Subject: Telepresence robot for hospital wards

We lease remote-consultation equipment to hospitals. Specialists are often needed where they aren't, so we want a telepresence robot that a distant physician drives to the bedside, with a screen head that pans and tilts. We expect to take 100 a year.

It works among beds and people, so it must move off in any direction, sideways included, and turn on the spot. Keep it within 700 x 820 mm on the floor, 1,650 mm tall with the head level, and 100 kg. It should reach 0.9 m/s straight ahead, stop from full speed within 0.5 m, cross 13 mm door thresholds, and climb and hold on 1:12 ramps, also with the power off. It must notice people, furniture and stairs by itself, and stop on touch. IEC 60601-1 applies: it must not fall when pushed with 150 N at 1.5 m, and moving parts must leave 25 mm for fingers.

The head carries our 15 inch monitor (100 mm VESA pattern, M4), a zoom camera, a wide-angle camera and a microphone. It should turn 150 degrees each way, and look 20 degrees up and 40 down. At the back we need a printer, a privacy handset, a stethoscope socket and a video input.

Supply is 24 V from batteries, for two hours at least, charged through an IEC C14 mains inlet. The robot must not drive off with the cord in. One stop button ends all motion. A nurse must be able to push a dead robot away without tools. Our technicians change batteries on the ward, with the robot standing. Covers are wiped daily with disinfectant.

Aim for US$ 18,000 in parts and assembly per robot, and no more than US$ 80,000 for all tooling together. How and where things are made is up to you.

# The design

**What the brief asks in numbers**

I size for 110 kg, the sum of my group estimates. That is 1,079 N on the floor. A 1:12 ramp asks 1,079 x 0.083 = 90 N. The push is 150 N x 1.5 m = 225 N m about the floor.

**Moving sideways over a threshold**

1. *Three driven balls.* Two wheels and castors can't go sideways. Steered wheels can, but must first swivel, and need two motors each. A 150 mm omni wheel has rollers of about 25 mm; moving sideways it meets a 13 mm threshold with a 12.5 mm radius and can't climb it. A 152.4 mm polyurethane ball has the same 76.2 mm radius in every direction. The balls stand at (0, -335) and (±174, 82), with driven directions 120 degrees apart.

2. *Turning a ball without gripping it.* Two rollers of 50.8 mm lie on each ball. Each spins freely in a bracket, and the bracket is turned end over end by a belt. Small barrel rollers fill the poles, so contact continues all the way round. Each roller carries (110 - 3 x 2.2) kg x 9.81 / 3 / 2 / 0.952 = 178 N. Rollers are case-hardened 16MnCr5; the bracket parts are C45 steel. Acetal rollers in four forks guide the ball at its middle.

3. *Motor.* 150 W at 3,500 rpm is 0.41 N m; x 10 (gearhead) x 3 (ball to roller) x 0.7 gives 8.6 N m at the ball. Straight ahead, the two rear balls push at 30 degrees to the path. The ramp asks 90 / (2 x 0.866) x 0.0762 = 4 N m each; with 1.5 m/s² on top it is 11 N m, under the 15 N m peak. At 680 degrees/s the robot does 0.90 / 0.866 = 1.04 m/s; the controller holds it to 0.9.

4. *Brakes.* A spring-applied 0.3 N m brake gives 9 N m at the ball. Two balls hold 9 / 0.0762 x 2 x 0.866 = 204 N, over twice what the ramp asks. A pull handle at the back lifts all three brakes through Bowden cables, without power.

**Staying upright on a small base**

5. *A skid ring, not a wider stance.* The skirt allows no more ball spacing. I estimate the centre of mass 105 mm inside the line between two balls, so 1,079 x 0.105 / 1.5 = 76 N at most lifts one. Passing the test on balls alone would take 225 / 0.105 = 2,140 N, a 218 kg robot. Instead a 6 mm steel ring under the rim, 22 mm off the floor, catches it; the bumper's underside is 2 mm above it. I estimate 162 N at 1.5 m once the ring is down. At 20 mm it would hold 3 N more, as the robot would lean 2 / 172 rad less and its centre of mass, about 0.35 m up, would stay 4 mm further in; but it would touch a threshold crossed on a slant.

6. *Weight low.* The base plate is 8 mm S235, at 50 to 58 mm height. Aluminium would be lighter but costs more and raises the centre of mass. The two 13.5 kg batteries stand on it in a tray of 2 mm sheet.

**An open spine**

7. *Two 3 mm aluminium channels,* 220 mm apart over their outsides, rather than one tube: computer, motion board, fan and head amplifiers then hang on flat panels across them. Square bars take the channels' feet to the deck. The 150 N push gives 150 x 1.204 = 181 N m there, or 181 / 0.148 / 2 = 610 N for each M6 screw.

**A head that people will grab**

8. *Pan.* A 20 W motor through 25:1 and a 4:1 belt gives 3.3 N m. A head of about 4 kg, 350 mm wide and 75 mm off the axis, has about 0.06 kg m²; reaching 90 degrees/s in 0.2 s asks 0.5 N m. The shaft is bored 26 mm for the head's cables.

9. *Tilt.* A spur drive would need a brake or a counterweight. A 50:1 worm with 4 degrees of lead locks itself. 30 W gives 0.052 x 14 x 0.75 x 50 x 0.35 = 9.6 N m; the head's weight asks about 3. A slip clutch protects the teeth: 2 linings x 4 kN x 17 mm x 0.11 = 15 N m. At that torque the worm's 608 bearings see 480 N.

10. *Finger room.* The neck is C-shaped, and the head's arms pass it at 27 mm on either side: 25 would leave nothing for printed and painted covers.

**Seeing and touching**

11. *45 infrared rangers* in skirt and waist. The skirt's 30 beams dip 22 degrees and meet the floor: a short reading, from something in its way and higher than a threshold, slows the robot to 0.05 m/s, a long one (a stair) stops it. The beams that look down meet the floor 0.6 m or more beyond the bumper.

12. *A floating bumper* on four rubber mounts, with 10 mm of travel. Three analogue sensors trip after 2 mm, and a dead sensor also stops the robot.

**Power and stopping**

13. Two 12 V, 40 Ah lead batteries in series. The stop button cuts the ball and head drives and sets the brakes. The charger's inhibit contact drops only the base, so the head works while charging.

**Making 100 a year within the tooling limit**

- Body covers: pressure-formed flame-retardant ABS, 3 mm, then routed. Injection moulds for shells up to 566 mm wide would use up the tooling money. Walls get draft, and undercuts are avoided.
- Neck and head shells, ranger racks: powder-printed PA12, no tooling.
- Ranger cups: moulded polycarbonate, because 38 go into each robot. Bumper: moulded EPDM. Beside the forming tools, these are the only moulds.
- Panels, brackets, column, hoop: 5052 sheet, laser cut and folded. Base plate and skid ring: laser-cut steel. Battery tray: folded galvanised sheet.
- Housings, plates, forks, pulleys, neck parts: turned or milled 6061.
- Ball rollers: turned, hardened, ground. Roller brackets, shafts and pivot pin: milled or turned C45.
- Bought: balls, gearmotors, belts, bearings, worm pair, batteries, charger, amplifiers, computer, monitor, cameras, rangers.

**Cables**

Leads run in front of the column, along its sides, through bushed holes and through a wide plain one in the deck under the column. Head cables hang free for about 225 mm under the pan shaft to take the twist; the two that go on to the head snap into a grip in the neck. Their 15 mm plugs pass the shaft's 26 mm bore.

**Order of assembly**

1. Bumper frame, stops, skid ring and retainer rings on the bare base plate; then the tray.
2. One after another, each ball and then its drive, on dowels.
3. Deck, column, electrical units, low panels.
4. Upper skirt and waist, lowered over the column; computer and motion board.
5. Pan drive, cover brackets, chest, shoulder cap.
6. Neck with its pan shaft, from above; pan pulley and belt through the open back; back cover.
7. Head, hooked over the pivot pin and clamped.
8. Batteries from the sides, lower skirt, bumper from above.

For batteries, only bumper and lower skirt come off, with the robot standing. A ball comes out from below after four screws, with the robot jacked up.

**Check against the brief**

- Footprint 700 x 820 mm: met, 636 x 732 over the bumper.
- Height 1,650 mm, head level: met, 1,645. Looking fully up, the microphone rises to about 1,668.
- Mass 100 kg: missed, about 110. The steel base and lead batteries cost this; they also keep the robot upright. Ten kg off leaves at most 162 x 100 / 110 = 147 N against a push, under the 150 asked: can you take 110 kg?
- Any direction, turn on the spot: met.
- 0.9 m/s ahead: met. The drives reach 1.04, and the controller holds it to 0.9 for the sake of ramps.
- Stop within 0.5 m: met on the level, 1.04² / (2 x 204 / 110) + 1.04 x 0.05 = 0.34 m on the brakes alone. Down a 1:12 ramp 204 - 90 = 114 N is left, and from 1.04 m/s the brakes would need 0.62 m, as the ramp adds 90 / 110 x 0.05 = 0.04 m/s before they bite. So the controller holds it to 0.9 m/s, which gives 0.94² / (2 x 114 / 110) + 0.92 x 0.05 = 0.47 m. That is only 6% in hand on an estimated mass, so this ramp stop is to be tested, and so are wet floors.
- 13 mm threshold: missed from rest, where each rear ball needs 18 N m and peaks at 15. The rollers slip at about 15 too, so both motor torque and roller grip must go up before release. With a run-up: to be tested. The ring clears it by 22 - 13 - 0.9 = 8 mm with the robot level and the balls loaded. Crossing sideways, with only the front ball up on it, the ring's back dips by 13 x 146 / 417 = 4.6 mm and about 3.5 mm is left. On a slant, with only a rear ball up on it, the ring's far side dips by up to 7 mm, which leaves 8 - 7 = 1 mm. The 1 mm, which a warped ring would use up, and climbing are to be tested. In a hard jolt the ball comes within about 0.5 mm of its housing.
- 1:12 ramp, driving and unpowered: met. A ball needs 4 N m straight ahead and about 5 aslant; the motor gives 8.6 and the brake holds 9.
- 150 N at 1.5 m: 162 N estimated, to be tested. A ball lifts well before that, so the robot rocks on to its ring.
- 25 mm finger gaps: to be measured. The arms stand 27 off the neck, which leaves 2 mm a side for printed and painted covers; the rest of the neck needs measuring through the whole tilt. Under the screen's lower edge the model leaves 1,400 - 189.1 - 1,185.5 = 25.4 mm, so only 0.4 for the same covers: the neck must be cut lower there.
- People, furniture, stairs: missed. Gaps between beams ahead reach 120 mm. A shin fits through, so a laser scanner must sweep ahead from the nose; its place, its cost and the gaps on the other sides are to be worked out. What the beams do meet is to be tested.
- Stop on touch: missed at speed. A shin between the beams is met at up to 0.9 m/s, and the brakes then take 0.9² / (2 x 204 / 110) + 0.9 x 0.05 = 0.26 m, far more than the 8 mm that the bumper has left; the scanner, and the answer to the gaps on the other sides, must cure this too. At the slow speed: to be tested. From 0.15 m/s, slowing at 1.5 m/s² takes 7.5 of the 8 mm left, and the brakes with their 50 ms delay take about 14, so the bumper might reach its stops. The slow speed is therefore 0.05 m/s: even down a ramp, which adds 0.04 m/s before the brakes bite, they then take 0.09² / (2 x 114 / 110) + 0.07 x 0.05 = 0.007 m. It leaves less run-up for thresholds, which the rear balls can't climb from rest: with the edge 43 mm ahead of its middle, each needs 1,079 / 3 x 0.043 / 0.866 = 18 N m, over the 15 N m peak. So the controller lets only what stands in the robot's way, and higher than a threshold, set the slow speed.
- Cameras, microphone, rear accessories: met, all are in the model. Monitor: met for the 100 mm VESA holes and M4 screws; the 326 x 250 mm outline and the M12 socket are my assumptions, to be checked against your monitor's drawing.
- Pan 150: met, 170 each way. Tilt 20 up, 40 down: met, 25 and 45.
- 24 V: met. Two hours: to be tested; 960 Wh x 0.8 / 2 h allows 384 W on average.
- C14 inlet: met. One stop button: it cuts every drive, but the pan has no brake and coasts to rest. How far isn't shown: that must be worked out from the head's inertia and the gears' drag, or the pan given a brake. No driving on the cord: missed. The charger's contact stops the base while the mains is live, but nothing senses a cord in a dead socket. A switch pressed by the plug must break the same circuit; where a plug can reach one, with the inlet's fuses still within reach, is to be worked out.
- Pushing it dead: needs no tools; about 70 N at the handle, to be tested. The push that then moves 110 kg and turns the geared motors backward is still to be worked out.
- Battery change standing: met.
- Disinfectant on paint and windows: to be tested.
- US$ 18,000 and US$ 80,000: not costed; quotes for parts, assembly and tools must settle both before any tool is ordered. Formed and printed shells, sheet parts and the steel base serve them.

The model that follows doesn't have the scanner, an answer to the gaps on the other sides, the cord switch, the ball drives' extra torque and grip, or the lower neck. All five must be in before a robot goes on a ward.

design.py (build123d, millimetres) builds the pieces and their assembly, and ends with product, the parts list, where each made piece names the folder of its shop programs. Its other words: bodies: what moves as one, the first standing still; joins: how the copies of a body hold; joints: a tree, each at 0 in the pose drawn; couples: gears, screws, belts and cables; rolls: how it runs on the floor; cables: drawn only; order: each copy with the way it comes from, and how far; show: about six seconds of the product at work; along: threaded on before the wire is fixed; yearly: how many are made in a year; spec: the ratings, loads, sizes and flows of such a product; drives: what moves each axis; tools: tool points with their payload. Part 1 of 5:

FILE: design.py
import functools
import math

from build123d import *


# ---------------------------------------------------------------- sizes of the skin
# Left and right are as seen from the front.
# A plan is (front y, front radius, half width, y of the widest place, radius of the flank, back radius, back y).
WALL = 3
SKIRT_PLAN = (-456, 80, 280, 128, 830, 118, 200)
WAIST_FOOT_PLAN = (-224, 70, 190, -20, 440, 85, 100)
WAIST_PLAN = (-138, 85, 170, -10, 2000, 85, 88)
SHOULDER_PLAN = (-138, 85, 180, -10, 2000, 70, 180)
CAP_PLAN = (*SHOULDER_PLAN[:5], 62, 200)
SKIRT_FOOT, SEAM_Z, LEDGE_Z, WAIST_Z, SHOULDER_Z, TOP_Z = 104, 284, 512, 728, 1118, 1163
SKIRT_DRAFT, SKIRT_LEAN, FACET_SLOPE, FACET_TURN, CAP_DRAFT, TORSO_DRAFT = 1, 13, 37, 50, 4, 1.3
EDGE_R, INNER_EDGE_R, CAP_R, SEAM_GAP = 6, 3.6, 38, 0.5
CHEST_Y, SPLIT_Y = WAIST_PLAN[0], WAIST_PLAN[3]
SLOT_W, SLOT_H, SLOT_R, WIDE_SLOT_W = 18, 34, 3, 90
WINDOW = (16.6, 33, 2.8)  # what shows of a sensor's window in its slot
SKIRT_SLOT_Z, WAIST_SLOT_Z, SLOT_PITCH, SKIRT_SLOT_FIRST, WAIST_SLOT_FIRST = 319, 696, 59, 26, 108
WAIST_SLOT_ROLLS = (-2, 14, 4)  # each slot follows the lines of the wall
SKIRT_CUTS = [(19, [0]), (55, [1, 2, 3, 4]), (74, [5, 6, 7, 8, 9])]  # neighbouring slots share one heading of the cutter
SKIRT_BACK_CUTS, WAIST_BACK_SLOTS = (180, 180, 180, 148, 125), (-66, -22, 22, 66)  # the cutter's heading for each slot of the skirt's back, from the middle outward, and the places on the waist's
# The rangers' aim: the skirt's look under the level, and the two in its nose are toed in; four behind the wide window (x, degrees toward the other side) cross to the floor
SKIRT_DIP, NOSE_TOE, FLOOR_DIP, FLOOR_BEAMS = 22, 15, 35, [(-37, 18), (-12.5, 10), (12.5, -10), (37, -18)]
HATCH_TOP, HATCH_KNEE, HATCH_END, HATCH_W, HATCH_END_W = 26, 172, 252, 112, 44  # measured down the facet
HATCH_SCREWS = [(-49, -33), (49, -33), (-49, -165), (49, -165), (0, -250)]
SKIRT_SCREW_Z, SKIRT_SCREW_RUNS = 270, (102, 290, 468)
SKIRT_SEAM_Y, SKIRT_BACK_RUNS = SKIRT_PLAN[6] - SKIRT_PLAN[5], (585, 665, 800)  # the lower skirt parts at its widest place, so that it comes off the whole robot
COLUMN_WAY = (250, 187, 20, -21.5)  # width, depth, corner and middle y of the opening for the column
POSTS = [(x, y) for x in (-139, 139) for y in (-80, 46)]
SPEAKER_Z, SPEAKER_RING, SPEAKER_HOLE, SPEAKER_SCREWS, RING_H, GRILLE_D = 972, 162, 132, 74, 15, 138
GRILLE_T, GRILLE_HOLE, GRILLE_PITCH = 0.8, 3, 4.5
KNOB_AT, KNOB_D, KNOB_H = (-65, 1063), 30, 16
BAY_Z, BAY_W, BAY_H, BAY_DEPTH, BAY_DRAFT = 945, 156, 300, 20, 25
PRINTER_AT, HANDSET_AT, STOP_AT, RELEASE_AT, SOCKETS_AT = (0, -92), (-30, 45), (32, 100), (32, 52), [(32, 10), (32, -25)]  # on the bay's floor
DOOR_Z, DOOR, DOOR_SCREWS, POWER_X = 420, (200, 130), (186, 116), 134  # a service door between mains inlet and main switch
INLET_HOLE, INLET_SCREW = (27.5, 31.5, 2.6), 18  # IEC 60320 C14 with fuses
PANEL_HOLE = 22.3  # IEC 60947-5-1, for 22 mm panel parts
BRACE_Z, BRACE_W, BRACE_GAP, BRACE_SCREWS, BRACE_LEG, BRACE_FOOT = 923, 34, 0.85, (-2 * SPLIT_Y, 260), 151, 171  # the brackets of chest and back; legs and feet are measured from BRACE_Z
# bumper section: distance outside the skirt's plan, height, corner radius. Its groove hooks over the band, and its lugs under the hoop
BUMPER = [(5.5, 120, 0), (9.5, 120, 0), (15, 101, 1.5), (26, 99, 8), (27, 81, 1), (35, 79, 6), (35.5, 60, 1), (38, 57, 2), (38, 38, 8), (34, 30, 1.5),
          (27, 30, 0), (27, 72, 0), (24, 72, 0), (24, 62, 0), (22.5, 60, 0), (20, 60, 0), (19, 92, 0), (10.5, 96, 0)]
BUMPER_SEAM = 1
BUMPER_LUG, LUG_W, LUG_RUNS = [(29, 30), (27, 30), (24.5, 31), (24.5, 32), (29, 32)], 20, (110, 280, 450, 620, 880)

# ---------------------------------------------------------------- sizes of the ball drives
# In a drive, x runs outward along the roller brackets and the origin lies on the floor under the ball.
BALL_R, ROLLER_R, ROLLER_Y = 76.2, 25.4, 31
DRIVES = {"front": (0, -335, -90), "right": (174, 82, 30), "left": (-174, 82, 150)}  # as far apart as the skirt allows
AXLE_Z = BALL_R + math.sqrt((BALL_R + ROLLER_R) ** 2 - ROLLER_Y ** 2)
MOTOR_Z = AXLE_Z + 83.4  # closes a 400-5M belt
ROLLER_HALF, ROLLER_MOUTH, END_ROLLER_Z, END_ROLLER_HALF, AXLE_L = 21.6, 25, 18, 10, 20
RUN_OUT_R, LIP_R, END_ROLLER_R = 3, 0.6, 1.5  # where the ball passes from one roller to the other
BALL_ROOM = 1.8  # between ball and bracket at every angle; the ball sinks 0.9 under the robot's weight, and 1.2 under braking
NEEDLES, THRUST, THRUST_SEAT = (3.02, 6.5, 6), (3.05, 8, 3.5), (8.1, 3.2)  # bore, outside, width of HK0306 and F3-8M; the counterbore for the latter
END_PIN_HOLE, END_PLAY, END_POCKET_R = 3.02, 0.4, 2.1  # the hole leaves room for retaining compound
END_POCKET_Z = 2 * END_ROLLER_Z - ROLLER_R - END_PLAY
BRACKET_IN, BRACKET_OUT, BRACKET_W, BRACKET_UNDER, BRACKET_SEAT, BRACKET_TOP, BRACKET_BOSS = 27, 39, 22, 21.9, 22.9, 26.6, 24.6
BRACKET_SCREW_X, BRACKET_DOWEL_Y, BRACKET_PHASES = (BRACKET_IN + BRACKET_OUT) / 2, 7.5, (27, 153)
UPRIGHT_X, UPRIGHT_T, UPRIGHT_HALF, UPRIGHT_SCREW_Y, UPRIGHT_DOWEL_Y, DECK_SCREW_Y = 41, 12, 57, 50, 40, 38
UPRIGHT_MID = UPRIGHT_X + UPRIGHT_T / 2
UPRIGHT_DOWEL_HOLE = 4.05  # the 4 mm dowels are pressed into the housing, and slip into the plates
HOUSING_Z, HOUSING_FLANGE, HOUSING_TOP, HOUSING_LID = 98, 8, 142, 12
BALL_GAP, LID_CHAMFER = 3.2, 2.5  # the upright plates and the housing's lid stand back from the ball, which gives way under drive and at a threshold
ARCH_R = math.sqrt((BALL_R + BALL_GAP) ** 2 - UPRIGHT_X ** 2)
BUSHING_D, BUSHING_L, FORK_L, FORK_W, FORK_SCREW, FORK_DOWEL = 22, 30, 66, 18, 27, 20
BUSHING_R, FORK_TURNS, RETAINER_R, RETAINER_SCREW_R = BALL_R + 0.2 + BUSHING_D / 2, (45, 135, 225, 315), 96, 89
PULLEY_X, PULLEY_FLANGE = 56.5, 1.5
MOTOR_FLANGE, MOTOR_SQUARE, MOTOR_PILOT = 57, 47.14, 38.1  # NEMA 23
# The brakes' hand release: a lever's radius, the place of its tip along the motor, and the side of the motor on which it stands; the handle's stroke and depth
LEVER_R, LEVER_Z, LEVER_SIDES, RELEASE_STROKE, RELEASE_L = 45, -162, {"front": 1, "right": -1, "left": 1}, 15, 44
LEVER_SWING, WIRE_HOLE, ADJUSTER_H = math.degrees(RELEASE_STROKE / LEVER_R), 2, 32
# pulleys: teeth, pitch, face, bore, set screw; for HTD 5M and 3M belts, ISO 13050
DRIVE_PULLEY, PAN_PULLEY, PAN_PINION = (32, 5, 16, 12, 6), (80, 3, 10.5, 35, 5), (20, 3, 10.5, 6, 4)
GROOVES = {5: (0.57, 3.2, 0.56), 3: (0.38, 1.9, 0.33)}  # pitch line above the tips, groove diameter, and radius of the tips, by which the groove's centre lies under them

# ---------------------------------------------------------------- sizes of the frame
BASE_Z, BASE_T, DECK_Z, DECK_T, SHEET, SHOULDER_T = 50, 8, 290, 6, 3, 6
BASE_TOP, DECK_TOP, SHOULDER_TOP = BASE_Z + BASE_T, DECK_Z + DECK_T, SHOULDER_Z + SHOULDER_T
POST_L = LEDGE_Z - WALL - DECK_TOP
# round the rim: runs from the nose, and distances from the middle of the back
MOUNT_RUNS, FEELER_RUNS, STOP_RUNS = ((265,), (-45, 45)), ((245,), (0,)), ((200, 330, 485), (-95, 95))
MOUNT, RIM_INSET, HOOP_OUT, HOOP_IN, BAND_TOP = (15, 15), 12, 27, 40, 72
HOOP_Z = BASE_Z - MOUNT[1] - SHEET
STOP_D, STOP_FLANGE, BUMPER_TRAVEL, SCALLOP_R = 16, 46, 10, RETAINER_R + 2  # the retainer rings come out downward through the scallops
SKID_Z, SKID_T, SKID_OUT, SKID_IN, SKID_NOTCH = 22, 6, 28, 26, 30
SENSOR_L, SENSOR_PITCH, SENSOR_GAP = 30, 1, 2  # M8 x 1 barrel, IEC 60947-5-2
BATTERY, BATTERY_X, BATTERY_Y, TRAY_T, TRAY_PLAY, TRAY_LIPS = (197, 165, 170), 102.5, -112, 2, 2.5, (22, 13)
BATTERY_TOP = BASE_TOP + TRAY_T + BATTERY[2]
STRAP, STRAP_X, STRAP_HALF, STRAP_SLOT = (25, 1.5), 110, BATTERY[1] / 2 + TRAY_PLAY + TRAY_T + 0.5, (30, 8)
TRAY_SCREWS, BATTERY_PLUGS = [(0, BATTERY_Y + y) for y in (-66, 66)], [(x, BATTERY_Y) for x in (180, -180)]
BRACKET_T, BRACKET_HALF, SKIRT_BRACKET_SCREWS = 2, 10, (19, 30)
COLUMN_X, COLUMN_Y, COLUMN_LIP, COLUMN_HEAD_W, HEAD_SCREWS = 110, 65, 30, 112, (92, 47)
FOOT_BAR, FOOT_BAR_L, FOOT_BAR_SCREW, WEB_SCREW_YS = 19, 166, 74, (-48, -32, 32, 48)  # a 3/4 inch square bar along the foot of each side of the column
PANEL_X, WAY_Z, WAY_D, PANEL_GAP_Z, EARTH_AT, TERMINALS_AT = 92, 385, 50, 525, (125, 135), (-64, DOOR_Z)
# the column's panels: foot, top and rows of screws. The carriers hang from screws above the waist, and lift out with their units
PANELS = {"low": (340, 515, (360, 480)), "computer": (535, 795, (740, 780)), "board": (535, 910, (740, 900))}
DRIVE_AMPS, HEAD_AMPS = [(x, -175) for x in (-90, 0, 90)], [(x, 430) for x in (-39, 39)]
# cased units: width, depth, height, sockets, and the distance of their two screws from their middle
UNITS = {"Charger": (178, 76, 50, 3, (95, 0)), "Converter": (56, 88, 32, 1, (0, 50)), "Terminal block": (44, 90, 28, 10, (0, 50)), "Contactor": (44, 48, 52, 3, (0, 30)),
         "Fuse block": (36, 78, 28, 4, (0, 45)), "Fuse holder": (26, 48, 30, 2, (0, 30)), "Amplifier": (76, 108, 25, 5, (0, 60)), "Battery plug": (22, 30, 12, 2, (0, 22)),
         "Brake relay": (30, 78, 28, 5, (0, 45)), "Head relay": (30, 48, 28, 3, (0, 30))}
DECK_UNITS = {"Charger": [(0, 118)], "Converter": [(188, -10)], "Contactor": [(48, -305)], "Fuse block": [(0, -305)], "Fuse holder": [(-40, -305)], "Amplifier": DRIVE_AMPS, "Battery plug": BATTERY_PLUGS,
              "Brake relay": [(-188, -10)], "Head relay": [(170, 110)]}
COLUMN_HOLE, MOTOR_WAY, DECK_WAY_D = (0, 10, 100), (0, -92), 30  # holes for cables in the deck
COMPUTER_Z, COMPUTER_SCREWS, FAN_Z, FAN_SCREWS = 640, (120, 160), 415, 71.5
BOARD_Z, BOARD, BOARD_HOLES, BOARD_LIFT, PLUG_X, PLUG_PITCH = 820, (170, 140, 1.6), [(x, y) for x in (-80, 80) for y in (-65, 0, 65)], 10, 56, 9.5
# the board's sockets, in a column on each side, from the bottom up
BOARD_ROWS = {-1: ["supply", "charger", "brake relay", "fan", "left encoder", "left bumper", "left skirt", "left waist", "back waist", "volume", "pan home", "tilt home", "brake release", "stop button"],
              1: ["contactor", "head relay", "amplifiers", "front encoder", "right encoder", "right bumper", "rear bumper", "right skirt", "back skirt", "right waist", "wide window", "computer", "pan encoder", "tilt encoder"]}
BOARD_PLUGS = {name: (side * PLUG_X, PLUG_PITCH * (k - (len(names) - 1) / 2)) for side, names in BOARD_ROWS.items() for k, name in enumerate(names)}

# ---------------------------------------------------------------- sizes of the neck and head
PAN_FOOT, PAN_SCREW_R, PAN_STOP_R, PAN_HUB, PAN_CENTRES, PAN_HEADING, CAP_POST_R, PAN_HOME_Z = 1052, 46, 32.5, 13, 85, 45, 60, 1088  # 85 closes a 330-3M belt
SMALL_MOTOR_SCREW_R, CABLE_BORE, SHAFT_TOP, SHAFT_FLANGE, PAN_SENSOR_SEAT = 13, 26, 1166.5, 10, 36.5
TABLE_D, TABLE_Z, TABLE_TOP, TABLE_RIM = 150, 1164, 1171, (7, 1.5)
FOOT_H, FOOT_ENDS, FOOT_BOLTS, FOOT_CHANNEL, CHEEK_TOE, CHEEK_FEET_Y = 11, (-40, 122), (38, 31), (24, 104, 8), 60, (78, 96, 114)
NECK_HALF, NECK_SEAM, CHEEK_X, CHEEK_T = 30, 24.5, 17, 10
TILT_Z, WORM_LEAN, MODULE, WHEEL_TEETH, WORM_D, WHEEL_FACE = 1400, 25, 1.25, 50, 18, 10
HELIX = math.degrees(math.asin(MODULE / WORM_D))
WHEEL_D, WORM_LEAD = MODULE * WHEEL_TEETH / math.cos(math.radians(HELIX)), math.pi * MODULE / math.cos(math.radians(HELIX))
WORM_Y, WORM_HALF, WORM_SEAT, BLOCK_T, BLOCK_SCREWS, TILT_MOTOR_Z, MOTOR_BLOCK_SCREW = (WHEEL_D + WORM_D) / 2, 14, 23, 15, (9, 10.5), -69, 16.5
TILT_RANGE, TILT_STOP_R, TILT_SENSOR_SCREWS, PIVOT_FLAT, CLAMP, CLAMP_SCREW = (-25, 45), 22, (12, 22), 4, (36, 12), 12
HUB_D, HUB_FLANGE, HUB_FLAT, LINING, CLUTCH_PLATE_T, DISC_SPRING, CLUTCH_NUT = 20, (54, 6), 9, (48, 1), 1.5, (40, 2.25, 2.75), (32, 6)  # the slip clutch
# the neck from the side: y, z, corner radius. It stays 25 off the head through the whole tilt (IEC 60601-1, table 20)
NECK = [(-64, 1171.3, 0), (-64, 1193, 9), (-25, 1185.5, 100), (50, 1185.5, 40), (106.5, 1242, 20), (-44, 1392, 36.5), (-1, 1485, 30), (48, 1482.5, 30), (155, 1254, 50), (128, 1171.3, 0)]
NECK_RECESS = (38, 26, 1177, 1185, 1.2)  # in the nose: widths at top and bottom, heights, depth
NECK_SCREWS, NECK_FOOT_SCREW, NECK_LANE, GRIP_SCREW = [(126, 1240), (2, 1455)], (-32, 1176.5), 27.5, 20.5
ARM_X, ARM_T, ARM_ROOT, ARM_SCREW = NECK_HALF + 27, 10, 50, 17  # the arms too stay 25 off the neck, with 2 more for printed and painted covers
HEAD_W, HEAD_H, HEAD_R, HEAD_Z, FACE_Y, PART_Y, BACK_Y, BACK_TAPER, SHELL = 350, 282, 16, 1380, -102, -90, -62, 18, 3
PICTURE_W, PICTURE_H, PICTURE_Z = 307, 231, 1383
HEAD_TOP, VESA, LCD_PORT, HEAD_PLATE_W = HEAD_Z + HEAD_H / 2, 100, (64, 1490), 136
HEAD_PLUG, HEAD_PORT_D = (15, 28), 22  # an M12 plug, and the holes that it passes
BEZEL_SCREWS = [(x, HEAD_Z + z) for x in (-150, 150) for z in (-131, 131)] + [(x, HEAD_Z - 131) for x in (-60, 60)]
SHELF_Z, SHELF_BACK, SHELF_PORT = HEAD_TOP + 4, 18, (2, -38)
LENS_Z, ZOOM_X, WIDE_X, ZOOM_RING, WIDE_RING, MIC_Z = 1553, -37, 41, 57, 78, 1624
POD = [(-104, 71, 1580, 29, 24), (-97, 74, 1585, 31, 21), (-80, 77, 1589, 32, 16), (-45, 78, 1592, 32, 10), (-5, 77, 1590, 31, 8), (18, 75, 1584, 29, 6), (26, 72, 1577, 26, 6)]  # y, half width, top, radii of the upper and lower edges
FIN = [(1580, 104, 104, -34), (1590, 70, 96, -30), (1598, 48, 88, -25), (1608, 37, 78, -18.5), (1624, 32, 74, -16)]  # z, width, length, middle y
POD_WAIST, POD_WAIST_R, MIC_BALL_R, MESH_HOLE, MESH_PITCH = 56, 24, 21, 2, 3.6
POD_SCREWS, CAMERA_SCREWS = [(-45, 9), (45, 9), (0, -54)], (-50, -30)
ANTENNA_X, ANTENNA_Z, ANTENNA_SPLAY, ANTENNA_L = 96, 1498, 40, 95
RADIO_AT, RADIO_SCREW, COAX_Z = (-118, 1464), 20, 1511

# ---------------------------------------------------------------- features
PITCH = {3: 0.5, 4: 0.7, 5: 0.8, 6: 1.0, 8: 1.25}
CLEAR = {3: 3.4, 4: 4.5, 5: 5.5, 6: 6.6, 8: 8.5}
TIGHT = 0.01  # of a bearing in its seat and on its journal
X, Y, Z = Vector(1, 0, 0), Vector(0, 1, 0), Vector(0, 0, 1)
ADD, CUT, KEEP = Mode.ADD, Mode.SUBTRACT, Mode.INTERSECT
ON_FLOOR = (Align.CENTER, Align.CENTER, Align.MIN)


def tan(degrees):
    return math.tan(math.radians(degrees))


def polar(r, degrees):
    return r * math.cos(math.radians(degrees)), r * math.sin(math.radians(degrees))


def ring_of(r, count, start=0):
    return [polar(r, start + 360 * k / count) for k in range(count)]


def grid(dx, dy, x=0, y=0):
    return [(x + i * dx / 2, y + j * dy / 2) for i in (-1, 1) for j in (-1, 1)]


def level(points, z):
    return [Pos(x, y, z) for x, y in points]


def aim(at, along):
    """The place whose z axis starts at a point and runs along a direction."""
    return Plane(origin=at, z_dir=along).location


def inset(plan, d):
    return tuple(v + d * k for v, k in zip(plan, (1, -1, -1, 0, -1, -1, -1)))


def plan_arcs(plan):
    """The right half of a plan as three tangent arcs: (centre, radius, first angle, last angle)."""
    front, front_r, half, widest, bow, back_r, back = plan
    centre = Vector(half - bow, widest)
    a = math.degrees(math.asin((front + front_r - widest) / (bow - front_r)))
    b = math.degrees(math.asin((back - back_r - widest) / (bow - back_r)))
    return [(centre + polar(bow - front_r, a), front_r, -90, a), (centre, bow, a, b), (centre + polar(bow - back_r, b), back_r, b, 90)]


def plan_wire(plan, z=0):
    arcs = [[c + polar(r, t) + Z * z for t in (a, (a + b) / 2, b)] for c, r, a, b in plan_arcs(plan)]
    other = [[Vector(-p.X, p.Y, z) for p in arc[::-1]] for arc in arcs[::-1]]
    return Wire([Edge.make_line(other[2][2], arcs[0][0]), *(Edge.make_three_point_arc(*a) for a in arcs), Edge.make_line(arcs[2][2], other[0][0]), *(Edge.make_three_point_arc(*a) for a in other)])


def plan_loft(*rows):
    return Solid.make_loft([plan_wire(plan, z) for plan, z in rows], ruled=True)


def between(rows, z):
    """The plan at height z of a wall that runs straight through two rows (plan, z)."""
    (low, z0), (high, z1) = rows
    return tuple(a + (b - a) * (z - z0) / (z1 - z0) for a, b in zip(low, high))


def along_plan(plan, run):
    """Point, heading (degrees from straight ahead) and radius after a run round the plan from the middle of its front."""
    arcs, side, run = plan_arcs(plan), math.copysign(1, run), abs(run)
    if run <= arcs[0][0].X:
        return Vector(side * run, plan[0]), 0, math.inf
    run -= arcs[0][0].X
    for c, r, a, b in arcs:
        if run <= r * math.radians(b - a):
            p = c + polar(r, a + math.degrees(run / r))
            return Vector(side * p.X, p.Y), side * (a + math.degrees(run / r) + 90), r
        run -= r * math.radians(b - a)
    return Vector(side * (c.X - run), plan[6]), side * 180, math.inf


def half_way(plan):
    """The run from the middle of a plan's front to the middle of its back."""
    arcs = plan_arcs(plan)
    return arcs[0][0].X + sum(r * math.radians(b - a) for _, r, a, b in arcs) + arcs[2][0].X


def on_wall(point, z, heading, lean):
    """A place on a wall: x level, y up the wall, z outward."""
    return Pos(point.X, point.Y, z) * Rot(0, 0, heading) * Rot(90 - lean, 0, 0)


def rounded(points):
    """A sketch through points (x, y) or (x, y, corner radius)."""
    with BuildSketch(mode=Mode.PRIVATE) as s:
        Polygon(*(p[:2] for p in points), align=None)
        for x, y, r in (p for p in points if len(p) > 2 and p[2]):
            fillet(s.vertices().sort_by_distance((x, y, 0))[0], r)
    return s.sketch


def oblong(w, h, r=0):
    return rounded([(x, y, r) for x, y in ((-w / 2, -h / 2), (w / 2, -h / 2), (w / 2, h / 2), (-w / 2, h / 2))])


def turned(points, mode=ADD):
    """A section of points (r, z) or (r, z, corner radius), revolved about z."""
    revolve(Plane.XZ * rounded(points), Axis.Z, mode=mode)


def slab(w, d, z0, z1, at=(0, 0), r=0, mode=ADD):
    extrude(Pos(*at, z0) * oblong(w, d, r), z1 - z0, dir=Z, mode=mode)


def rod(d, z0, z1, at=(0, 0), mode=ADD):
    with Locations((*at, z0)):
        Cylinder(d / 2, z1 - z0, align=ON_FLOOR, mode=mode)


def window(place, sketch, depth=6):
    """An opening through a wall."""
    extrude(place * sketch, depth, both=True, mode=CUT)


def bored(places, section):
    """Holes of one section (r, depth), from each place along its -z."""
    tool = Solid.revolve(Face(Wire.make_polygon([(r, 0, -depth) for r, depth in [(0, section[0][1]), *section]])), 360, Axis.Z)
    add([place * tool for place in places], mode=CUT)


def drilled(places, d, depth, above=0):
    bored(places, [(d / 2, -above), (d / 2, depth), (0, depth)])


def blind(places, d, depth, pilot, further):
    """A reamed or tapped hole with the pilot drill's end beyond it."""
    bored(places, [(d / 2, 0), (d / 2, depth), (pilot / 2, depth), (pilot / 2, depth + further), (0, depth + further + pilot / 2 * tan(20))])


def tapped(places, d, depth):
    blind(places, d, depth, d - PITCH[d], 2)


def countersunk(places, d, depth):
    """For ISO 10642 heads."""
    bored(places, [(1.12 * d, 0), (CLEAR[d] / 2, 1.12 * d - CLEAR[d] / 2), (CLEAR[d] / 2, depth), (0, depth)])


def seat(places, d, depth, through, thickness):
    """A bearing seat, M7, with a lead-in and a shoulder."""
    bored(places, [(d / 2 + 0.5, 0), ((d - TIGHT) / 2, 0.5), ((d - TIGHT) / 2, depth), (through / 2, depth), (through / 2, thickness), (0, thickness)])


def folded(points, t, r):
    """The section of a sheet, from the corners of its middle line, with bends of inside radius r."""
    def side(way):
        runs = [(Vector(b) - Vector(a)).normalized() for a, b in zip(points, points[1:])]
        out = []
        for p, u, v in zip(points, runs[:1] + runs, runs + runs[-1:]):
            q, turn = Vector(p) + Z.cross(u + v) * (way * t / 2 / (1 + u.dot(v))), u.cross(v).Z
            out.append((q.X, q.Y, 0 if abs(turn) < 1e-6 else r if turn * way > 0 else r + t))
        return out
    return rounded(side(1) + side(-1)[::-1])


# ---------------------------------------------------------------- covers: pressure-formed ABS, routed
# Each *_body gives the outside with wall 0, and the inside, which is the forming tool's face, with the wall's thickness.
WAIST, TORSO = ((WAIST_FOOT_PLAN, LEDGE_Z), (WAIST_PLAN, WAIST_Z)), ((WAIST_PLAN, WAIST_Z), (SHOULDER_PLAN, SHOULDER_Z))
FACET = Pos(0, WAIST_FOOT_PLAN[0], LEDGE_Z) * Rot(FACET_SLOPE, 0, 0)
TORSO_LEAN = [math.degrees(math.atan2(WAIST_PLAN[k] - SHOULDER_PLAN[k], SHOULDER_Z - WAIST_Z)) for k in (2, 6)]  # sides, back
BACK = on_wall(Vector(0, between(TORSO, BAY_Z)[6]), BAY_Z, 180, TORSO_LEAN[1])
BAY = BACK * Pos(0, 0, -BAY_DEPTH)
CHEST = on_wall(Vector(0, CHEST_Y), 0, 0, 0)
FLANKS = [on_wall(Vector(side * between(TORSO, BRACE_Z)[2], SPLIT_Y), BRACE_Z, side * 90, TORSO_LEAN[0]) * Rot(0, 0, 90 - side * 90) for side in (1, -1)]
FLANK_SCREWS = {side: [flank * Pos(x, y, -0.15) for flank in FLANKS for x, y in grid(*BRACE_SCREWS) if x * side > 0] for side in (-1, 1)}  # of the chest and of the back


def skirt_plan(z):
    return inset(SKIRT_PLAN, (z - SEAM_Z) * tan(SKIRT_LEAN if z > SEAM_Z else SKIRT_DRAFT))


POWER = on_wall(Vector(0, skirt_plan(DOOR_Z)[6]), DOOR_Z, 180, SKIRT_LEAN)
SKIRT_SPOTS = [along_plan(skirt_plan(SKIRT_SCREW_Z), side * run) for side in (1, -1) for run in SKIRT_SCREW_RUNS + SKIRT_BACK_RUNS]
SKIRT_SCREWS = {side: [on_wall(point, SKIRT_SCREW_Z, heading, SKIRT_DRAFT) for point, heading, _ in SKIRT_SPOTS if (point.Y - SKIRT_SEAM_Y) * side > 0] for side in (-1, 1)}


def skirt_slots():
    """For each slot, from the left round the nose to the right, and then across the back from the left: its place on the wall, the place square to the cutter, and how much deeper the wall's curve seats the window's flange."""
    plan, slots = skirt_plan(SKIRT_SLOT_Z), []
    front = sorted((side * (SKIRT_SLOT_FIRST + k * SLOT_PITCH), side * cutter) for side in (-1, 1) for cutter, numbers in SKIRT_CUTS for k in numbers)
    back = [(side * (half_way(plan) - (k + 0.5) * SLOT_PITCH), side * cutter) for side in (-1, 1) for k, cutter in list(enumerate(SKIRT_BACK_CUTS))[::side]]
    for run, cutter in front + back:
        point, heading, radius = along_plan(plan, run)
        slots.append((*(on_wall(point, SKIRT_SLOT_Z, h, SKIRT_LEAN) for h in (heading, cutter)), (SLOT_W + 5) ** 2 / 8 / (radius - WALL)))
    return slots


def waist_place(run):
    """The place on the waist after a run round it, square to its twisted wall."""
    point = along_plan(between(WAIST, WAIST_SLOT_Z), run)[0] + Z * WAIST_SLOT_Z
    wall = waist_body(0).faces().sort_by_distance(point)[0]
    point = wall.closest_points(point)[0]
    out = wall.normal_at(point)
    return on_wall(point, WAIST_SLOT_Z, math.degrees(math.atan2(out.X, -out.Y)), math.degrees(math.asin(out.Z)))


@functools.cache
def waist_slots():
    """For each slot, its place on the wall, and how much deeper the wall's curve seats the window's flange."""
    lean = math.degrees(math.atan2(WAIST_FOOT_PLAN[6] - WAIST_PLAN[6], WAIST_Z - LEDGE_Z))
    sides = [waist_place(side * (WAIST_SLOT_FIRST + k * SLOT_PITCH)) * Rot(0, 0, -side * roll) for side in (-1, 1) for k, roll in list(enumerate(WAIST_SLOT_ROLLS))[::side]]
    back = [on_wall(Vector(x, between(WAIST, WAIST_SLOT_Z)[6]), WAIST_SLOT_Z, 180, lean) for x in WAIST_BACK_SLOTS[::-1]]
    inside = waist_body(WALL, 10).shell()
    return [(at, max(inside.distance_to((at * Pos(x, y)).position) for x, y in grid(SLOT_W + 4.4, SLOT_H - 3)) - WALL) for at in sides + back]


def top_rounded(solid, radius):
    return solid.fillet(radius, solid.faces().sort_by(Axis.Z)[-1].edges())


def column_way():
    return Pos(0, COLUMN_WAY[3]) * oblong(*COLUMN_WAY[:3])


def lower_skirt_body(wall, past=0):
    return plan_loft(*((inset(SKIRT_PLAN, wall + (z - SEAM_Z) * tan(SKIRT_DRAFT)), z) for z in (SKIRT_FOOT - past, SEAM_Z - SEAM_GAP + past)))


def skirt_part(side):
    """The front (side -1) or the back (side 1) of one formed shell."""
    add(lower_skirt_body(0))
    add(lower_skirt_body(WALL, 10), mode=CUT)
    split(bisect_by=Plane((0, SKIRT_SEAM_Y + side * SEAM_GAP / 2, 0), z_dir=Y * side))
    drilled(SKIRT_SCREWS[side], CLEAR[4], WALL + 1, 1)


def make_lower_skirt():
    with BuildPart() as p:
        skirt_part(-1)
    return p.part


def make_back_skirt():
    with BuildPart() as p:
        skirt_part(1)
    return p.part


def upper_skirt_body(wall, past=0):
    """A cone with its nose cut away by the sloping facet, which continues the waist's front."""
    side = wall / math.cos(math.radians(SKIRT_LEAN))
    cone = plan_loft(*((inset(SKIRT_PLAN, side + (z - SEAM_Z) * tan(SKIRT_LEAN)), z) for z in (SEAM_Z - past, LEDGE_Z - wall)))
    centre, r = plan_arcs(WAIST_FOOT_PLAN)[0][:2]
    front, knee, facet = WAIST_FOOT_PLAN[0] + wall, centre + polar(r - wall, FACET_TURN - 90), Plane(FACET)
    far = knee + polar(600, FACET_TURN)
    with BuildPart(mode=Mode.PRIVATE) as prow:
        with BuildSketch(Plane(origin=facet.origin - facet.z_dir * wall - Y * front)):
            with BuildLine() as edge:
                Line((0, front), (centre.X, front))
                RadiusArc((centre.X, front), knee, wall - r)
                Polyline(knee, far, (far.X, 900), (0, 900))
                mirror(edge.line, Plane.YZ)
            make_face()
        extrude(amount=500, dir=facet.y_dir, both=True)
    body = (cone & prow.part).solid()

    def creased(edge):
        a, b = (f.normal_at(edge @ 0.5) for f in body.faces() if edge in f.edges())
        return edge.bounding_box().min.Z > SKIRT_SLOT_Z and a.get_angle(b) > 5
    return body.fillet(INNER_EDGE_R if wall else EDGE_R, body.edges().filter_by(creased))


def hatch_outline(grow=0):
    half, end = HATCH_W / 2, HATCH_END_W / 2
    with BuildSketch(mode=Mode.PRIVATE) as s:
        with BuildLine():
            Polyline((end, -HATCH_END), (half, -HATCH_KNEE), (half, -HATCH_TOP), (-half, -HATCH_TOP), (-half, -HATCH_KNEE), (-end, -HATCH_END))
            SagittaArc((-end, -HATCH_END), (end, -HATCH_END), -6)
        make_face()
        fillet(s.vertices(), 4)
        if grow:
            offset(amount=grow)
    return s.sketch


INLET, SWITCH = POWER * Pos(-POWER_X, 0), POWER * Pos(POWER_X, 0)
INLET_SCREWS = [INLET * Pos(side * INLET_SCREW, 0) for side in (-1, 1)]


def door_outline(grow=0):
    return oblong(DOOR[0] + 2 * grow, DOOR[1] + 2 * grow, 6 + grow)


def power_windows():
    return [(POWER, door_outline(0.6)), (INLET, oblong(*INLET_HOLE))]


def make_upper_skirt():
    """For the fuses there is the door. With chest, back and their brackets off, this and the waist slide up the column and lay the deck bare."""
    windows = [(cutter, oblong(SLOT_W, SLOT_H, SLOT_R)) for _, cutter, _ in skirt_slots()] + [(FACET, hatch_outline(0.6)), (Pos(0, 0, LEDGE_Z), column_way())] + power_windows()
    with BuildPart() as p:
        add(upper_skirt_body(0))
        add(upper_skirt_body(WALL, 10), mode=CUT)
        extrude([f for place, sketch in windows for f in (place * sketch).faces()], 7, both=True, mode=CUT)
        drilled(level(POSTS, LEDGE_Z), CLEAR[5], WALL)
        drilled([SWITCH], PANEL_HOLE, WALL + 1, 1)
        drilled(INLET_SCREWS, CLEAR[3], WALL + 1, 1)
    return p.part


def make_hatch():
    with BuildPart() as p:
        extrude(hatch_outline(), -WALL)
        drilled(level(HATCH_SCREWS, 0), CLEAR[3], WALL)
    return p.part


def make_hatch_frame():  # bonded under the opening
    with BuildPart() as p:
        extrude(hatch_outline(7), -SHEET)
        extrude(Pos(0, -137) * rounded([(-41, 96, 8), (-41, -28, 8), (-14, -101, 8), (14, -101, 8), (41, -28, 8), (41, 96, 8)]), SHEET, both=True, mode=CUT)
        drilled(level(HATCH_SCREWS, 0), 3, SHEET)
    return p.part


def make_door():  # the fan blows out through its slots
    with BuildPart() as p:
        extrude(door_outline(), -WALL)
        extrude([f for k in range(-5, 6) for f in (Pos(10 * k, 0) * oblong(4, 80, 1.8)).faces()], WALL, both=True, mode=CUT)
        drilled(level(grid(*DOOR_SCREWS), 0), CLEAR[3], WALL)
    return p.part


def make_door_frame():  # bonded behind the opening
    with BuildPart() as p:
        extrude(door_outline(7), -SHEET)
        extrude(oblong(DOOR[0] - 12, DOOR[1] - 12, 24), SHEET, both=True, mode=CUT)
        drilled(level(grid(*DOOR_SCREWS), 0), 3, SHEET)
    return p.part


@functools.cache
def waist_body(wall, past=0):
    slope = (WAIST_PLAN[0] - WAIST_FOOT_PLAN[0]) / (WAIST_Z - LEDGE_Z)
    r = INNER_EDGE_R if wall else EDGE_R
    edge = [(wall + r - out, WAIST_Z - wall - r + up) for out, up in (polar(r, a) for a in (10, 37, 63, 90))]
    rows = [(inset(between(WAIST, min(z, WAIST_Z - EDGE_R + 1)), less), z) for less, z in [(wall, LEDGE_Z + SEAM_GAP / 2), *edge]]
    rows = [(inset(rows[0][0], -past / 5), LEDGE_Z - past)] * bool(past) + rows
    return plan_loft(*(((plan[0] + wall * (math.hypot(1, slope) - 1), *plan[1:]), z) for plan, z in rows))


def waist_windows():
    return [(waist_place(0), oblong(WIDE_SLOT_W, SLOT_H, SLOT_R))] + [(place, oblong(WINDOW[0] + 0.2, WINDOW[1] + 0.2, WINDOW[2] + 0.1)) for place, _ in waist_slots()]


def make_waist_cover():
    with BuildPart() as p:
        add(waist_body(0))
        add(waist_body(WALL, 10), mode=CUT)
        extrude([f for place, sketch in waist_windows() + [(Pos(0, 0, WAIST_Z), column_way())] for f in (place * sketch).faces()], 6, both=True, mode=CUT)
        drilled(level(POSTS, WAIST_Z), CLEAR[5], WALL)
    return p.part


def torso_body(wall, side, past=0):
    """The chest (side -1) or the back (side 1), which has the bay for the accessories."""
    rows = [(inset(between(TORSO, z), wall), z) for z in (WAIST_Z - past, SHOULDER_Z - SEAM_GAP + past)]
    shift = WAIST_PLAN[4] * tan(TORSO_DRAFT)  # moves the flank's widest place past the seam, for draft
    body = plan_loft(*(((*plan[:2], plan[2] + shift * tan(TORSO_DRAFT / 2), SPLIT_Y - side * shift, *plan[4:6], plan[6] - wall * (math.hypot(1, tan(TORSO_LEAN[1])) - 1)), z) for plan, z in rows))
    if side > 0:
        grow = lambda depth: wall / math.cos(math.radians(BAY_DRAFT)) - depth * tan(BAY_DRAFT)
        bay = Solid.make_loft([(BACK * Pos(0, 0, -d) * oblong(BAY_W + 2 * grow(d), BAY_H + 2 * grow(d), 24 + grow(d))).wire() for d in (BAY_DEPTH + wall, -5)], ruled=True)
        body = (body - bay.fillet(3 + wall, bay.faces().sort_by(Axis(BACK))[0].edges())).solid()
        body = body.fillet(EDGE_R - wall, next(f for f in body.faces() if f.inner_wires()).inner_wires()[0].edges())
    return body.split(Plane.XZ.offset(-SPLIT_Y - side * (SEAM_GAP / 2 - past)), Keep.BOTTOM if side > 0 else Keep.TOP)


def chest_holes():
    """Place and diameter of the holes for the speaker, the knob and the screws in the flanks."""
    return [(CHEST * Pos(x, SPEAKER_Z + y), CLEAR[4]) for x, y in ring_of(SPEAKER_SCREWS, 4)] + [(CHEST * Pos(*KNOB_AT), CLEAR[8])] + [(s, CLEAR[4]) for s in FLANK_SCREWS[-1]]


def make_chest_cover():
    with BuildPart() as p:
        add(torso_body(0, -1))
        add(torso_body(WALL, -1, 10), mode=CUT)
        for place, d in [(CHEST * Pos(0, SPEAKER_Z), SPEAKER_HOLE)] + chest_holes():
            drilled([place], d, WALL + 1, 1)
    return p.part


def back_windows():
    return [(BAY * Pos(*PRINTER_AT), oblong(101, 63, 3)), *((BAY * Pos(*at), oblong(PANEL_HOLE, PANEL_HOLE, 11.1)) for at in (STOP_AT, RELEASE_AT))]


PRINTER_SCREWS, HANDSET_SCREWS = [BAY * Pos(*PRINTER_AT) * Pos(x, 0) for x in (-56, 56)], [BAY * Pos(*HANDSET_AT) * Pos(0, y) for y in (-40, 40)]


def back_holes():
    return [(s, CLEAR[3]) for s in PRINTER_SCREWS + HANDSET_SCREWS] + [(BAY * Pos(*at), CLEAR[8]) for at in (*SOCKETS_AT, HANDSET_AT)] + [(s, CLEAR[4]) for s in FLANK_SCREWS[1]]


def make_back_cover():
    with BuildPart() as p:
        add(torso_body(0, 1))
        add(torso_body(WALL, 1, 10), mode=CUT)
        for place, sketch in back_windows():
            window(place, sketch)
        for place, d in back_holes():
            drilled([place], d, WALL + 1, 1)
    return p.part


def cap_body(wall, past=0):
    return top_rounded(plan_loft(*((inset(CAP_PLAN, wall + (z - SHOULDER_Z) * tan(CAP_DRAFT)), z) for z in (SHOULDER_Z - past, TOP_Z - wall))), CAP_R - wall)


CAP_HOLE, FORMED_PLUS = 64, 0.1  # the opening, and how much thicker the formed top comes out


def make_shoulder_cap():
    with BuildPart() as p:
        add(cap_body(0))
        add(cap_body(WALL, 10), mode=CUT)
        drilled([Pos(0, 0, TOP_Z)], CAP_HOLE, WALL)
        drilled(level(ring_of(CAP_POST_R, 4), TOP_Z), CLEAR[4], WALL)
    return p.part


BRACE = Pos(0, -SPLIT_Y) * FLANKS[0] * Pos(0, 0, -WALL - BRACE_GAP)
BRACE_NUTS = [BRACE * Pos(x, y, -SHEET) * Rot(180, 0, 0) for x, y in grid(*BRACE_SCREWS)]
BRACE_FEET = [aim((COLUMN_X + SHEET, y, z), X) for y, z in grid(BRACE_SCREWS[0], 2 * BRACE_FOOT, 0, BRACE_Z)]


def make_cover_bracket():
    """Screwed to the column's side; chest and back are screwed to it on either side of their seam."""
    foot, knees = COLUMN_X + SHEET / 2, {end: (BRACE * Pos(0, end * BRACE_LEG, -SHEET / 2)).position for end in (-1, 1)}
    low, high = ([(foot, BRACE_Z + end * (BRACE_FOOT + 12)), (foot, knee.Z), (knee.X, knee.Z)] for end, knee in knees.items())
    with BuildPart() as p:
        extrude(Plane.XZ * folded(low + high[::-1], SHEET, SHEET), BRACE_W / 2, both=True)
        drilled(BRACE_NUTS, 5.4, SHEET + 1, 1)
        drilled(BRACE_FEET, CLEAR[4], SHEET)
    return p.part


def bumper_ring():
    return Solid.sweep((Plane((0, SKIRT_PLAN[0], 0), x_dir=-Y, z_dir=-X) * rounded(BUMPER)).face(), plan_wire(SKIRT_PLAN))


def make_bumper():
    """Moulded rubber, open at the nose. It is pulled up off its band by hand, and spread to come away; its lip gives against the skirt."""
    with BuildPart() as p:
        add(bumper_ring())
        slab(BUMPER_SEAM, 100, 0, SEAM_Z, (0, SKIRT_PLAN[0]), mode=CUT)
        for point, heading, _ in (along_plan(SKIRT_PLAN, side * run) for side in (-1, 1) for run in LUG_RUNS):
            extrude(Pos(point) * Rot(0, 0, heading - 90) * (Plane.XZ * rounded(BUMPER_LUG)), LUG_W / 2, both=True)
    return p.part


RANGER, FAR_RANGER, CARRIER = (13, 29.5, 13.5), (8, 22, 7.2), (13, 22, 1.6)  # Sharp GP2D12 without its ears; Sharp GP2Y0A60, and the board that it stands on
POCKET_FLOOR, RIB_D, LEDGE_W, SKIRT_CUP = 1.7, 1, 1.2, 17  # of the windows' cups
WAIST_SEAT, SKIRT_SEAT = Pos(0, 0, -POCKET_FLOOR), Pos(0, 3.5, -8.2) * Rot(SKIRT_LEAN + SKIRT_DIP, 0, 0)


def ranger_pocket(width, depth):
    extrude(Pos(0, 0, -POCKET_FLOOR) * oblong(width, RANGER[1] + 0.2, 1.2), POCKET_FLOOR - WALL - 1.5 - depth, taper=-0.75, mode=CUT)


def window_cup(depth):
    """An infrared-passing cup that fills a slot; four ribs locate the ranger, and a bead of silicone keeps it in."""
    extrude(Pos(0, 0, -WALL) * oblong(*WINDOW), WALL - 0.2, taper=2)
    slab(SLOT_W + 5, SLOT_H + 5, -WALL - 1.5, -WALL, r=4)
    extrude(Pos(0, 0, -WALL - 1.5) * oblong(*WINDOW), -depth, taper=1.5)
    ranger_pocket(RANGER[0] + 0.2, depth)
    for at in grid(RANGER[0] + 0.05 + RIB_D, RANGER[1] / 2):
        rod(RIB_D, -WALL - 1.5 - depth, -POCKET_FLOOR, at)


def make_sensor_window():
    with BuildPart() as p:
        window_cup(3)
    return p.part


def make_skirt_window():
    """Two ledges tip the ranger's board down, so that its beam meets the floor 0.8 m out."""
    back, top = -WALL - 1.5 - SKIRT_CUP, RANGER[1] / 2 - 3
    low = (SKIRT_SEAT * Pos(0, -CARRIER[1] / 2 - 0.1, -FAR_RANGER[2])).position
    ledge = [(low.Y, low.Z), (top, low.Z + (top - low.Y) * tan(SKIRT_LEAN + SKIRT_DIP)), (top - 0.2, -POCKET_FLOOR), (low.Y - 2.5, -POCKET_FLOOR), (low.Y - 1.5, back), (low.Y - 0.1, back)]
    with BuildPart() as p:
        window_cup(SKIRT_CUP)
        extrude(Plane.YZ * rounded(ledge), RANGER[0] / 2 + 0.5, both=True)
        extrude(Pos(0, RANGER[1] / 2, -WALL - 1.5) * oblong(RANGER[0] + 6, 6), -SKIRT_CUP - 2, taper=-1.5, mode=CUT)
        ranger_pocket(RANGER[0] - 2 * LEDGE_W, SKIRT_CUP)
    return p.part

def pane(width):
    slab(width - 0.3, SLOT_H - 0.3, -WALL, 0, r=SLOT_R)


def make_wide_window():
    with BuildPart() as p:
        pane(WIDE_SLOT_W)
    return p.part


def make_nose_window():
    with BuildPart() as p:
        pane(SLOT_W)
    return p.part


def aimed(lean, toe, dip):
    """From a leaning wall: turned sideways, and then dipped under the level."""
    return Rot(lean, 0, 0) * Rot(0, toe, 0) * Rot(dip, 0, 0)


NOSE_SLOTS, WAIST_LEAN = skirt_slots()[9:11], math.degrees(math.atan2(WAIST_PLAN[0] - WAIST_FOOT_PLAN[0], WAIST_Z - LEDGE_Z))
NOSE_PANES = [cutter * Pos(0, 0, -1) for _, cutter, _ in NOSE_SLOTS]
NOSE_SEATS = [at * Pos(2 * side, 3, -12) * aimed(SKIRT_LEAN, -side * NOSE_TOE, SKIRT_DIP) for side, (at, _, _) in zip((-1, 1), NOSE_SLOTS)]
LEVEL_ROW, FLOOR_ROW = Pos(0, -10, -5), Pos(0, 11, -10)
WIDE_SEATS = [at * Rot(0, 0, 90) for at in (LEVEL_ROW * aimed(WAIST_LEAN, 0, 0), *(FLOOR_ROW * Pos(x, 0) * aimed(WAIST_LEAN, toe, FLOOR_DIP) for x, toe in FLOOR_BEAMS))]


def nests(seats):
    """For each ranger a recess that locates its board, and a way for its beam."""
    for at in seats:
        for (w, h, _), depth in ((CARRIER, -25), (FAR_RANGER, 35)):
            extrude(at * Pos(0, 0, -FAR_RANGER[2]) * oblong(w + 0.5, h + 0.5), depth, mode=CUT)


def make_nose_rack():
    """Bonded into the skirt's nose, it turns the two foremost rangers straight ahead"""
    with BuildPart() as p:
        slab(76, 36, SKIRT_SLOT_Z - 21, SKIRT_SLOT_Z + 21, (0, SKIRT_PLAN[0] + 18))
        add(upper_skirt_body(WALL + 0.05), mode=KEEP)
        for at in NOSE_PANES:
            window(at, oblong(SLOT_W + 0.5, SLOT_H + 0.5, SLOT_R), WALL + 0.1)
        nests(NOSE_SEATS)
    return p.part


def make_wide_rack():
    """Bonded behind the wide window. One ranger looks level; four look at the floor 0.6 m ahead of the bumper, where with the nose's two they leave no gap over 120 mm across the robot's width"""
    with BuildPart() as p:
        slab(WIDE_SLOT_W + 24, SLOT_H + 12, -WALL - 18, -WALL, r=SLOT_R)
        slab(WIDE_SLOT_W + 8, SLOT_H, -WALL - 5, -WALL, r=SLOT_R, mode=CUT)
        extrude(FLOOR_ROW * aimed(WAIST_LEAN, 0, FLOOR_DIP) * Pos(0, 0, -3) * oblong(WIDE_SLOT_W + 8, FAR_RANGER[0] + 0.5), 25, mode=CUT)
        nests(WIDE_SEATS)
    return p.part


def make_speaker_ring():
    with BuildPart() as p:
        turned([(SPEAKER_HOLE / 2, 0), (SPEAKER_RING / 2, 0), (SPEAKER_RING / 2, 6, 3), (GRILLE_D / 2 + 3.5, RING_H, 2), (GRILLE_D / 2 + 0.2, RING_H), (GRILLE_D / 2 + 0.2, RING_H - 1.5), (SPEAKER_HOLE / 2, RING_H - 1.5)])
        bored([at * Rot(180, 0, 0) for at in level(ring_of(SPEAKER_SCREWS, 4), 0)], [(1.35, 0), (1.35, 8.5), (0, 8.5 + 1.35 * tan(20))])
    return p.part


def grille_holes():
    spots = [((i + j % 2 / 2) * GRILLE_PITCH, j * GRILLE_PITCH * math.sin(math.pi / 3)) for i in range(-16, 16) for j in range(-18, 19)]
    return [s for s in spots if math.hypot(*s) < SPEAKER_HOLE / 2 - 3]


def make_grille():
    with BuildPart() as p:
        rod(GRILLE_D, 0, GRILLE_T)
        drilled(level(grille_holes(), GRILLE_T), GRILLE_HOLE, GRILLE_T + 1, 1)
    return p.part


def make_knob():
    with BuildPart() as p:
        turned([(7.5, 0), (KNOB_D / 2, 0), (KNOB_D / 2 - 1, KNOB_H - 3, 3), (6, KNOB_H, 25), (0, KNOB_H), (0, 13), (3.05, 13), (3.05, 4.5), (7.5, 4.5)])
        drilled([aim((0, -KNOB_D / 2, 8.5), -Y)], 3, KNOB_D / 2)
    return p.part


# ---------------------------------------------------------------- ball drive
def roller_zone():
    """The section of a primary roller's rim: a sphere's zone that runs out into rounded lips."""
    with BuildSketch(mode=Mode.PRIVATE) as s:
        Circle(ROLLER_R)
        Rectangle(4 * ROLLER_R, 2 * ROLLER_HALF, mode=KEEP)
        fillet(s.vertices().filter_by(lambda v: abs(v.Y) > ROLLER_HALF / 2), RUN_OUT_R)
        with Locations((ROLLER_MOUTH / 2, 0)):
            Rectangle(ROLLER_R, 4 * ROLLER_R, align=(Align.MIN, Align.CENTER), mode=KEEP)
        fillet(s.vertices().group_by(Axis.X)[0], LIP_R)
    return s.sketch


def make_primary_roller():
    """Hardened, on two 626 bearings; the bracket plates reach into both ends. Its 180 N press 7 MPa into the ball, and 20 MPa at the lips."""
    half = [(8, 1), (9.5 - TIGHT / 2, 1), (9.5 - TIGHT / 2, 6.7), (9.8, 7), (ROLLER_MOUTH / 2, 7, 0.6), (ROLLER_MOUTH / 2, 10), (ROLLER_MOUTH / 2 + 1, 10)]
    with BuildPart() as p:
        revolve(Plane.XZ * roller_zone(), Axis.Z)
        turned([(r, -z, *corner) for r, z, *corner in half[::-1]] + half)
    return p.part


def barrel_outline(grow=0, corner=END_ROLLER_R):
    """An end roller from the side, its axis along y."""
    with BuildSketch(mode=Mode.PRIVATE) as s:
        Rectangle(ROLLER_R, 2 * (END_ROLLER_HALF + grow))
        for side in (-1, 1):
            with Locations((side * END_ROLLER_Z, 0)):
                Circle(ROLLER_R + grow, mode=KEEP)
        fillet(s.vertices().filter_by(lambda v: abs(v.Y) > END_ROLLER_HALF / 2), corner)
    return s.sketch


END_FACES = [aim(Z * side * END_ROLLER_HALF, Z * side) for side in (-1, 1)]


def make_end_roller():
    """A barrel whose outline continues the sphere across its pole. Its 180 N go through two needle bearings of 880 N each, on a hardened pin.
    The drive's pull, 52 N and 98 at the peak, runs along it into a ball thrust bearing of 600 N at either end, whose outer washer closes the counterbore."""
    with BuildPart() as p:
        revolve(Plane.XZ * split(barrel_outline(), Plane.YZ, mode=Mode.PRIVATE), Axis.Z)
        rod(NEEDLES[1] - TIGHT, -END_ROLLER_HALF, END_ROLLER_HALF, mode=CUT)
        drilled(END_FACES, *THRUST_SEAT)
    return p.part


BRACKET_DOWELS = [(side * BRACKET_SCREW_X, side * BRACKET_DOWEL_Y) for side in (-1, 1)]  # they bring the two journals into line
END_DOWELS = [aim((0, side * BRACKET_DOWEL_Y, side * BRACKET_SEAT), Z * side) for side in (-1, 1)]


def make_bracket_plate():
    half = [(BRACKET_OUT, BRACKET_W / 2), (26, BRACKET_W / 2), (18, 5, 6)]
    with BuildPart() as p:
        extrude(Pos(0, 0, BRACKET_UNDER) * rounded([(i * x, j * y, *r) for i, j, way in ((1, 1, 1), (-1, 1, -1), (-1, -1, 1), (1, -1, -1)) for x, y, *r in half[::way]]), BRACKET_TOP - BRACKET_UNDER, dir=Z)
        for side in (-1, 1):
            slab(20, 30, BRACKET_UNDER, BRACKET_SEAT, (side * (BRACKET_IN + 10), 0), mode=CUT)
        rod(BRACKET_BOSS, 7.5, BRACKET_UNDER)
        rod(9, 7, 7.5)
        Torus(BALL_R + ROLLER_R, BALL_R + BALL_ROOM, rotation=(0, 90, 0), mode=CUT)  # the ball's way round the bracket
        extrude(Pos(0, 0, END_POCKET_Z) * barrel_outline(END_PLAY, END_POCKET_R), BRACKET_TOP, dir=Z, mode=CUT)
        rod(6, 7, 12, mode=CUT)
        drilled([aim((0, 15, END_ROLLER_Z), Y)], END_PIN_HOLE, 30)
        countersunk(level([(-BRACKET_SCREW_X, 0), (BRACKET_SCREW_X, 0)], BRACKET_TOP), 4, 5)
        drilled(level(BRACKET_DOWELS, BRACKET_TOP), 3, 5)
    return p.part


def make_bracket_end():
    t = BRACKET_OUT - BRACKET_IN
    with BuildPart() as p:
        Box(t, BRACKET_W, 2 * BRACKET_SEAT)
        bored([aim((t / 2, 0, 0), X)], [(5.5, 0), (5, 0.5), (5, t), (0, t)])
        tapped([aim(Z * side * BRACKET_SEAT, Z * side) for side in (-1, 1)], 4, 10)
        blind(END_DOWELS, 3, 7, 2.8, 0.5)
        drilled([aim((0, BRACKET_W / 2, 0), Y)], 3, BRACKET_W)
    return p.part


PIN_SEAT, SHAFT_FLAT = 10.02, 5.2


def bracket_pin(end):
    """A stub axle along z: a press fit in the bracket end, a collar, then the 6001 journal."""
    turned([(0, BRACKET_IN), (4.5, BRACKET_IN), (PIN_SEAT / 2, BRACKET_IN + 0.5), (PIN_SEAT / 2, BRACKET_OUT), (8, BRACKET_OUT), (8, UPRIGHT_X), (6 + TIGHT / 2, UPRIGHT_X), (6 + TIGHT / 2, UPRIGHT_X + 8), (5.995, UPRIGHT_X + 8.2), (5.995, end - 0.5), (5.5, end), (0, end)])


def make_idle_pin():
    with BuildPart() as p:
        bracket_pin(UPRIGHT_X + 9)
    return p.part


BELT_X = PULLEY_X + PULLEY_FLANGE + DRIVE_PULLEY[2] / 2


def make_drive_pin():
    """A 3 mm spring pin, good for 30 N m, carries its 5 N m into the bracket."""
    with BuildPart() as p:
        bracket_pin(BELT_X + DRIVE_PULLEY[2] / 2)
        slab(12, 2, BELT_X - 4, BELT_X + 4, (0, SHAFT_FLAT + 1), mode=CUT)
        drilled([aim((0, PIN_SEAT / 2, BRACKET_SCREW_X), Y)], 3, PIN_SEAT + 1, 1)
    return p.part


def upright(top, corner):
    """A plate that stands on the ball housing: x across, y up, z outward."""
    half = [(UPRIGHT_HALF, HOUSING_TOP), (UPRIGHT_HALF, top - corner), (UPRIGHT_HALF - corner, top)]
    extrude(rounded(half + [(-x, y) for x, y in half[::-1]]), UPRIGHT_T, dir=Z)
    rod(2 * ARCH_R, 0, UPRIGHT_T, (0, BALL_R), mode=CUT)  # an arch over the ball
    seat([aim((side * ROLLER_Y, AXLE_Z, 0), -Z) for side in (-1, 1)], 28, 8, 22, UPRIGHT_T)
    tapped([aim((side * UPRIGHT_SCREW_Y, HOUSING_TOP, UPRIGHT_T / 2), -Y) for side in (-1, 1)], 6, 15)
    blind([aim((side * UPRIGHT_DOWEL_Y, HOUSING_TOP, UPRIGHT_T / 2), -Y) for side in (-1, 1)], UPRIGHT_DOWEL_HOLE, 9, 3.8, 0.5)


def make_end_plate():
    with BuildPart() as p:
        upright(round(AXLE_Z) + 21, 12)
    return p.part


def make_motor_plate():
    with BuildPart() as p:
        upright(DECK_Z, 12)
        with BuildSketch():  # the motor slides 2 mm each way to tension the belt; its screws stand clear of pulley and belt
            with Locations((0, MOTOR_Z)):
                SlotCenterToCenter(4, MOTOR_PILOT + 0.2, rotation=90)
            with Locations(*grid(MOTOR_SQUARE, MOTOR_SQUARE, 0, MOTOR_Z)):
                SlotCenterToCenter(4, CLEAR[5], rotation=90)
        extrude(amount=UPRIGHT_T, mode=CUT)
        tapped([aim((side * DECK_SCREW_Y, DECK_Z, UPRIGHT_T / 2), Y) for side in (-1, 1)], 6, 13)
    return p.part


FORK_BOLTS, FORK_DOWELS = ([tuple((Rot(0, 0, turn) * Pos(BUSHING_R, side * y)).position)[:2] for turn in FORK_TURNS for side in (-1, 1)] for y in (FORK_SCREW, FORK_DOWEL))
DRIVE_DOWELS = FORK_DOWELS[::4]  # two opposite forks locate the drive on the base plate
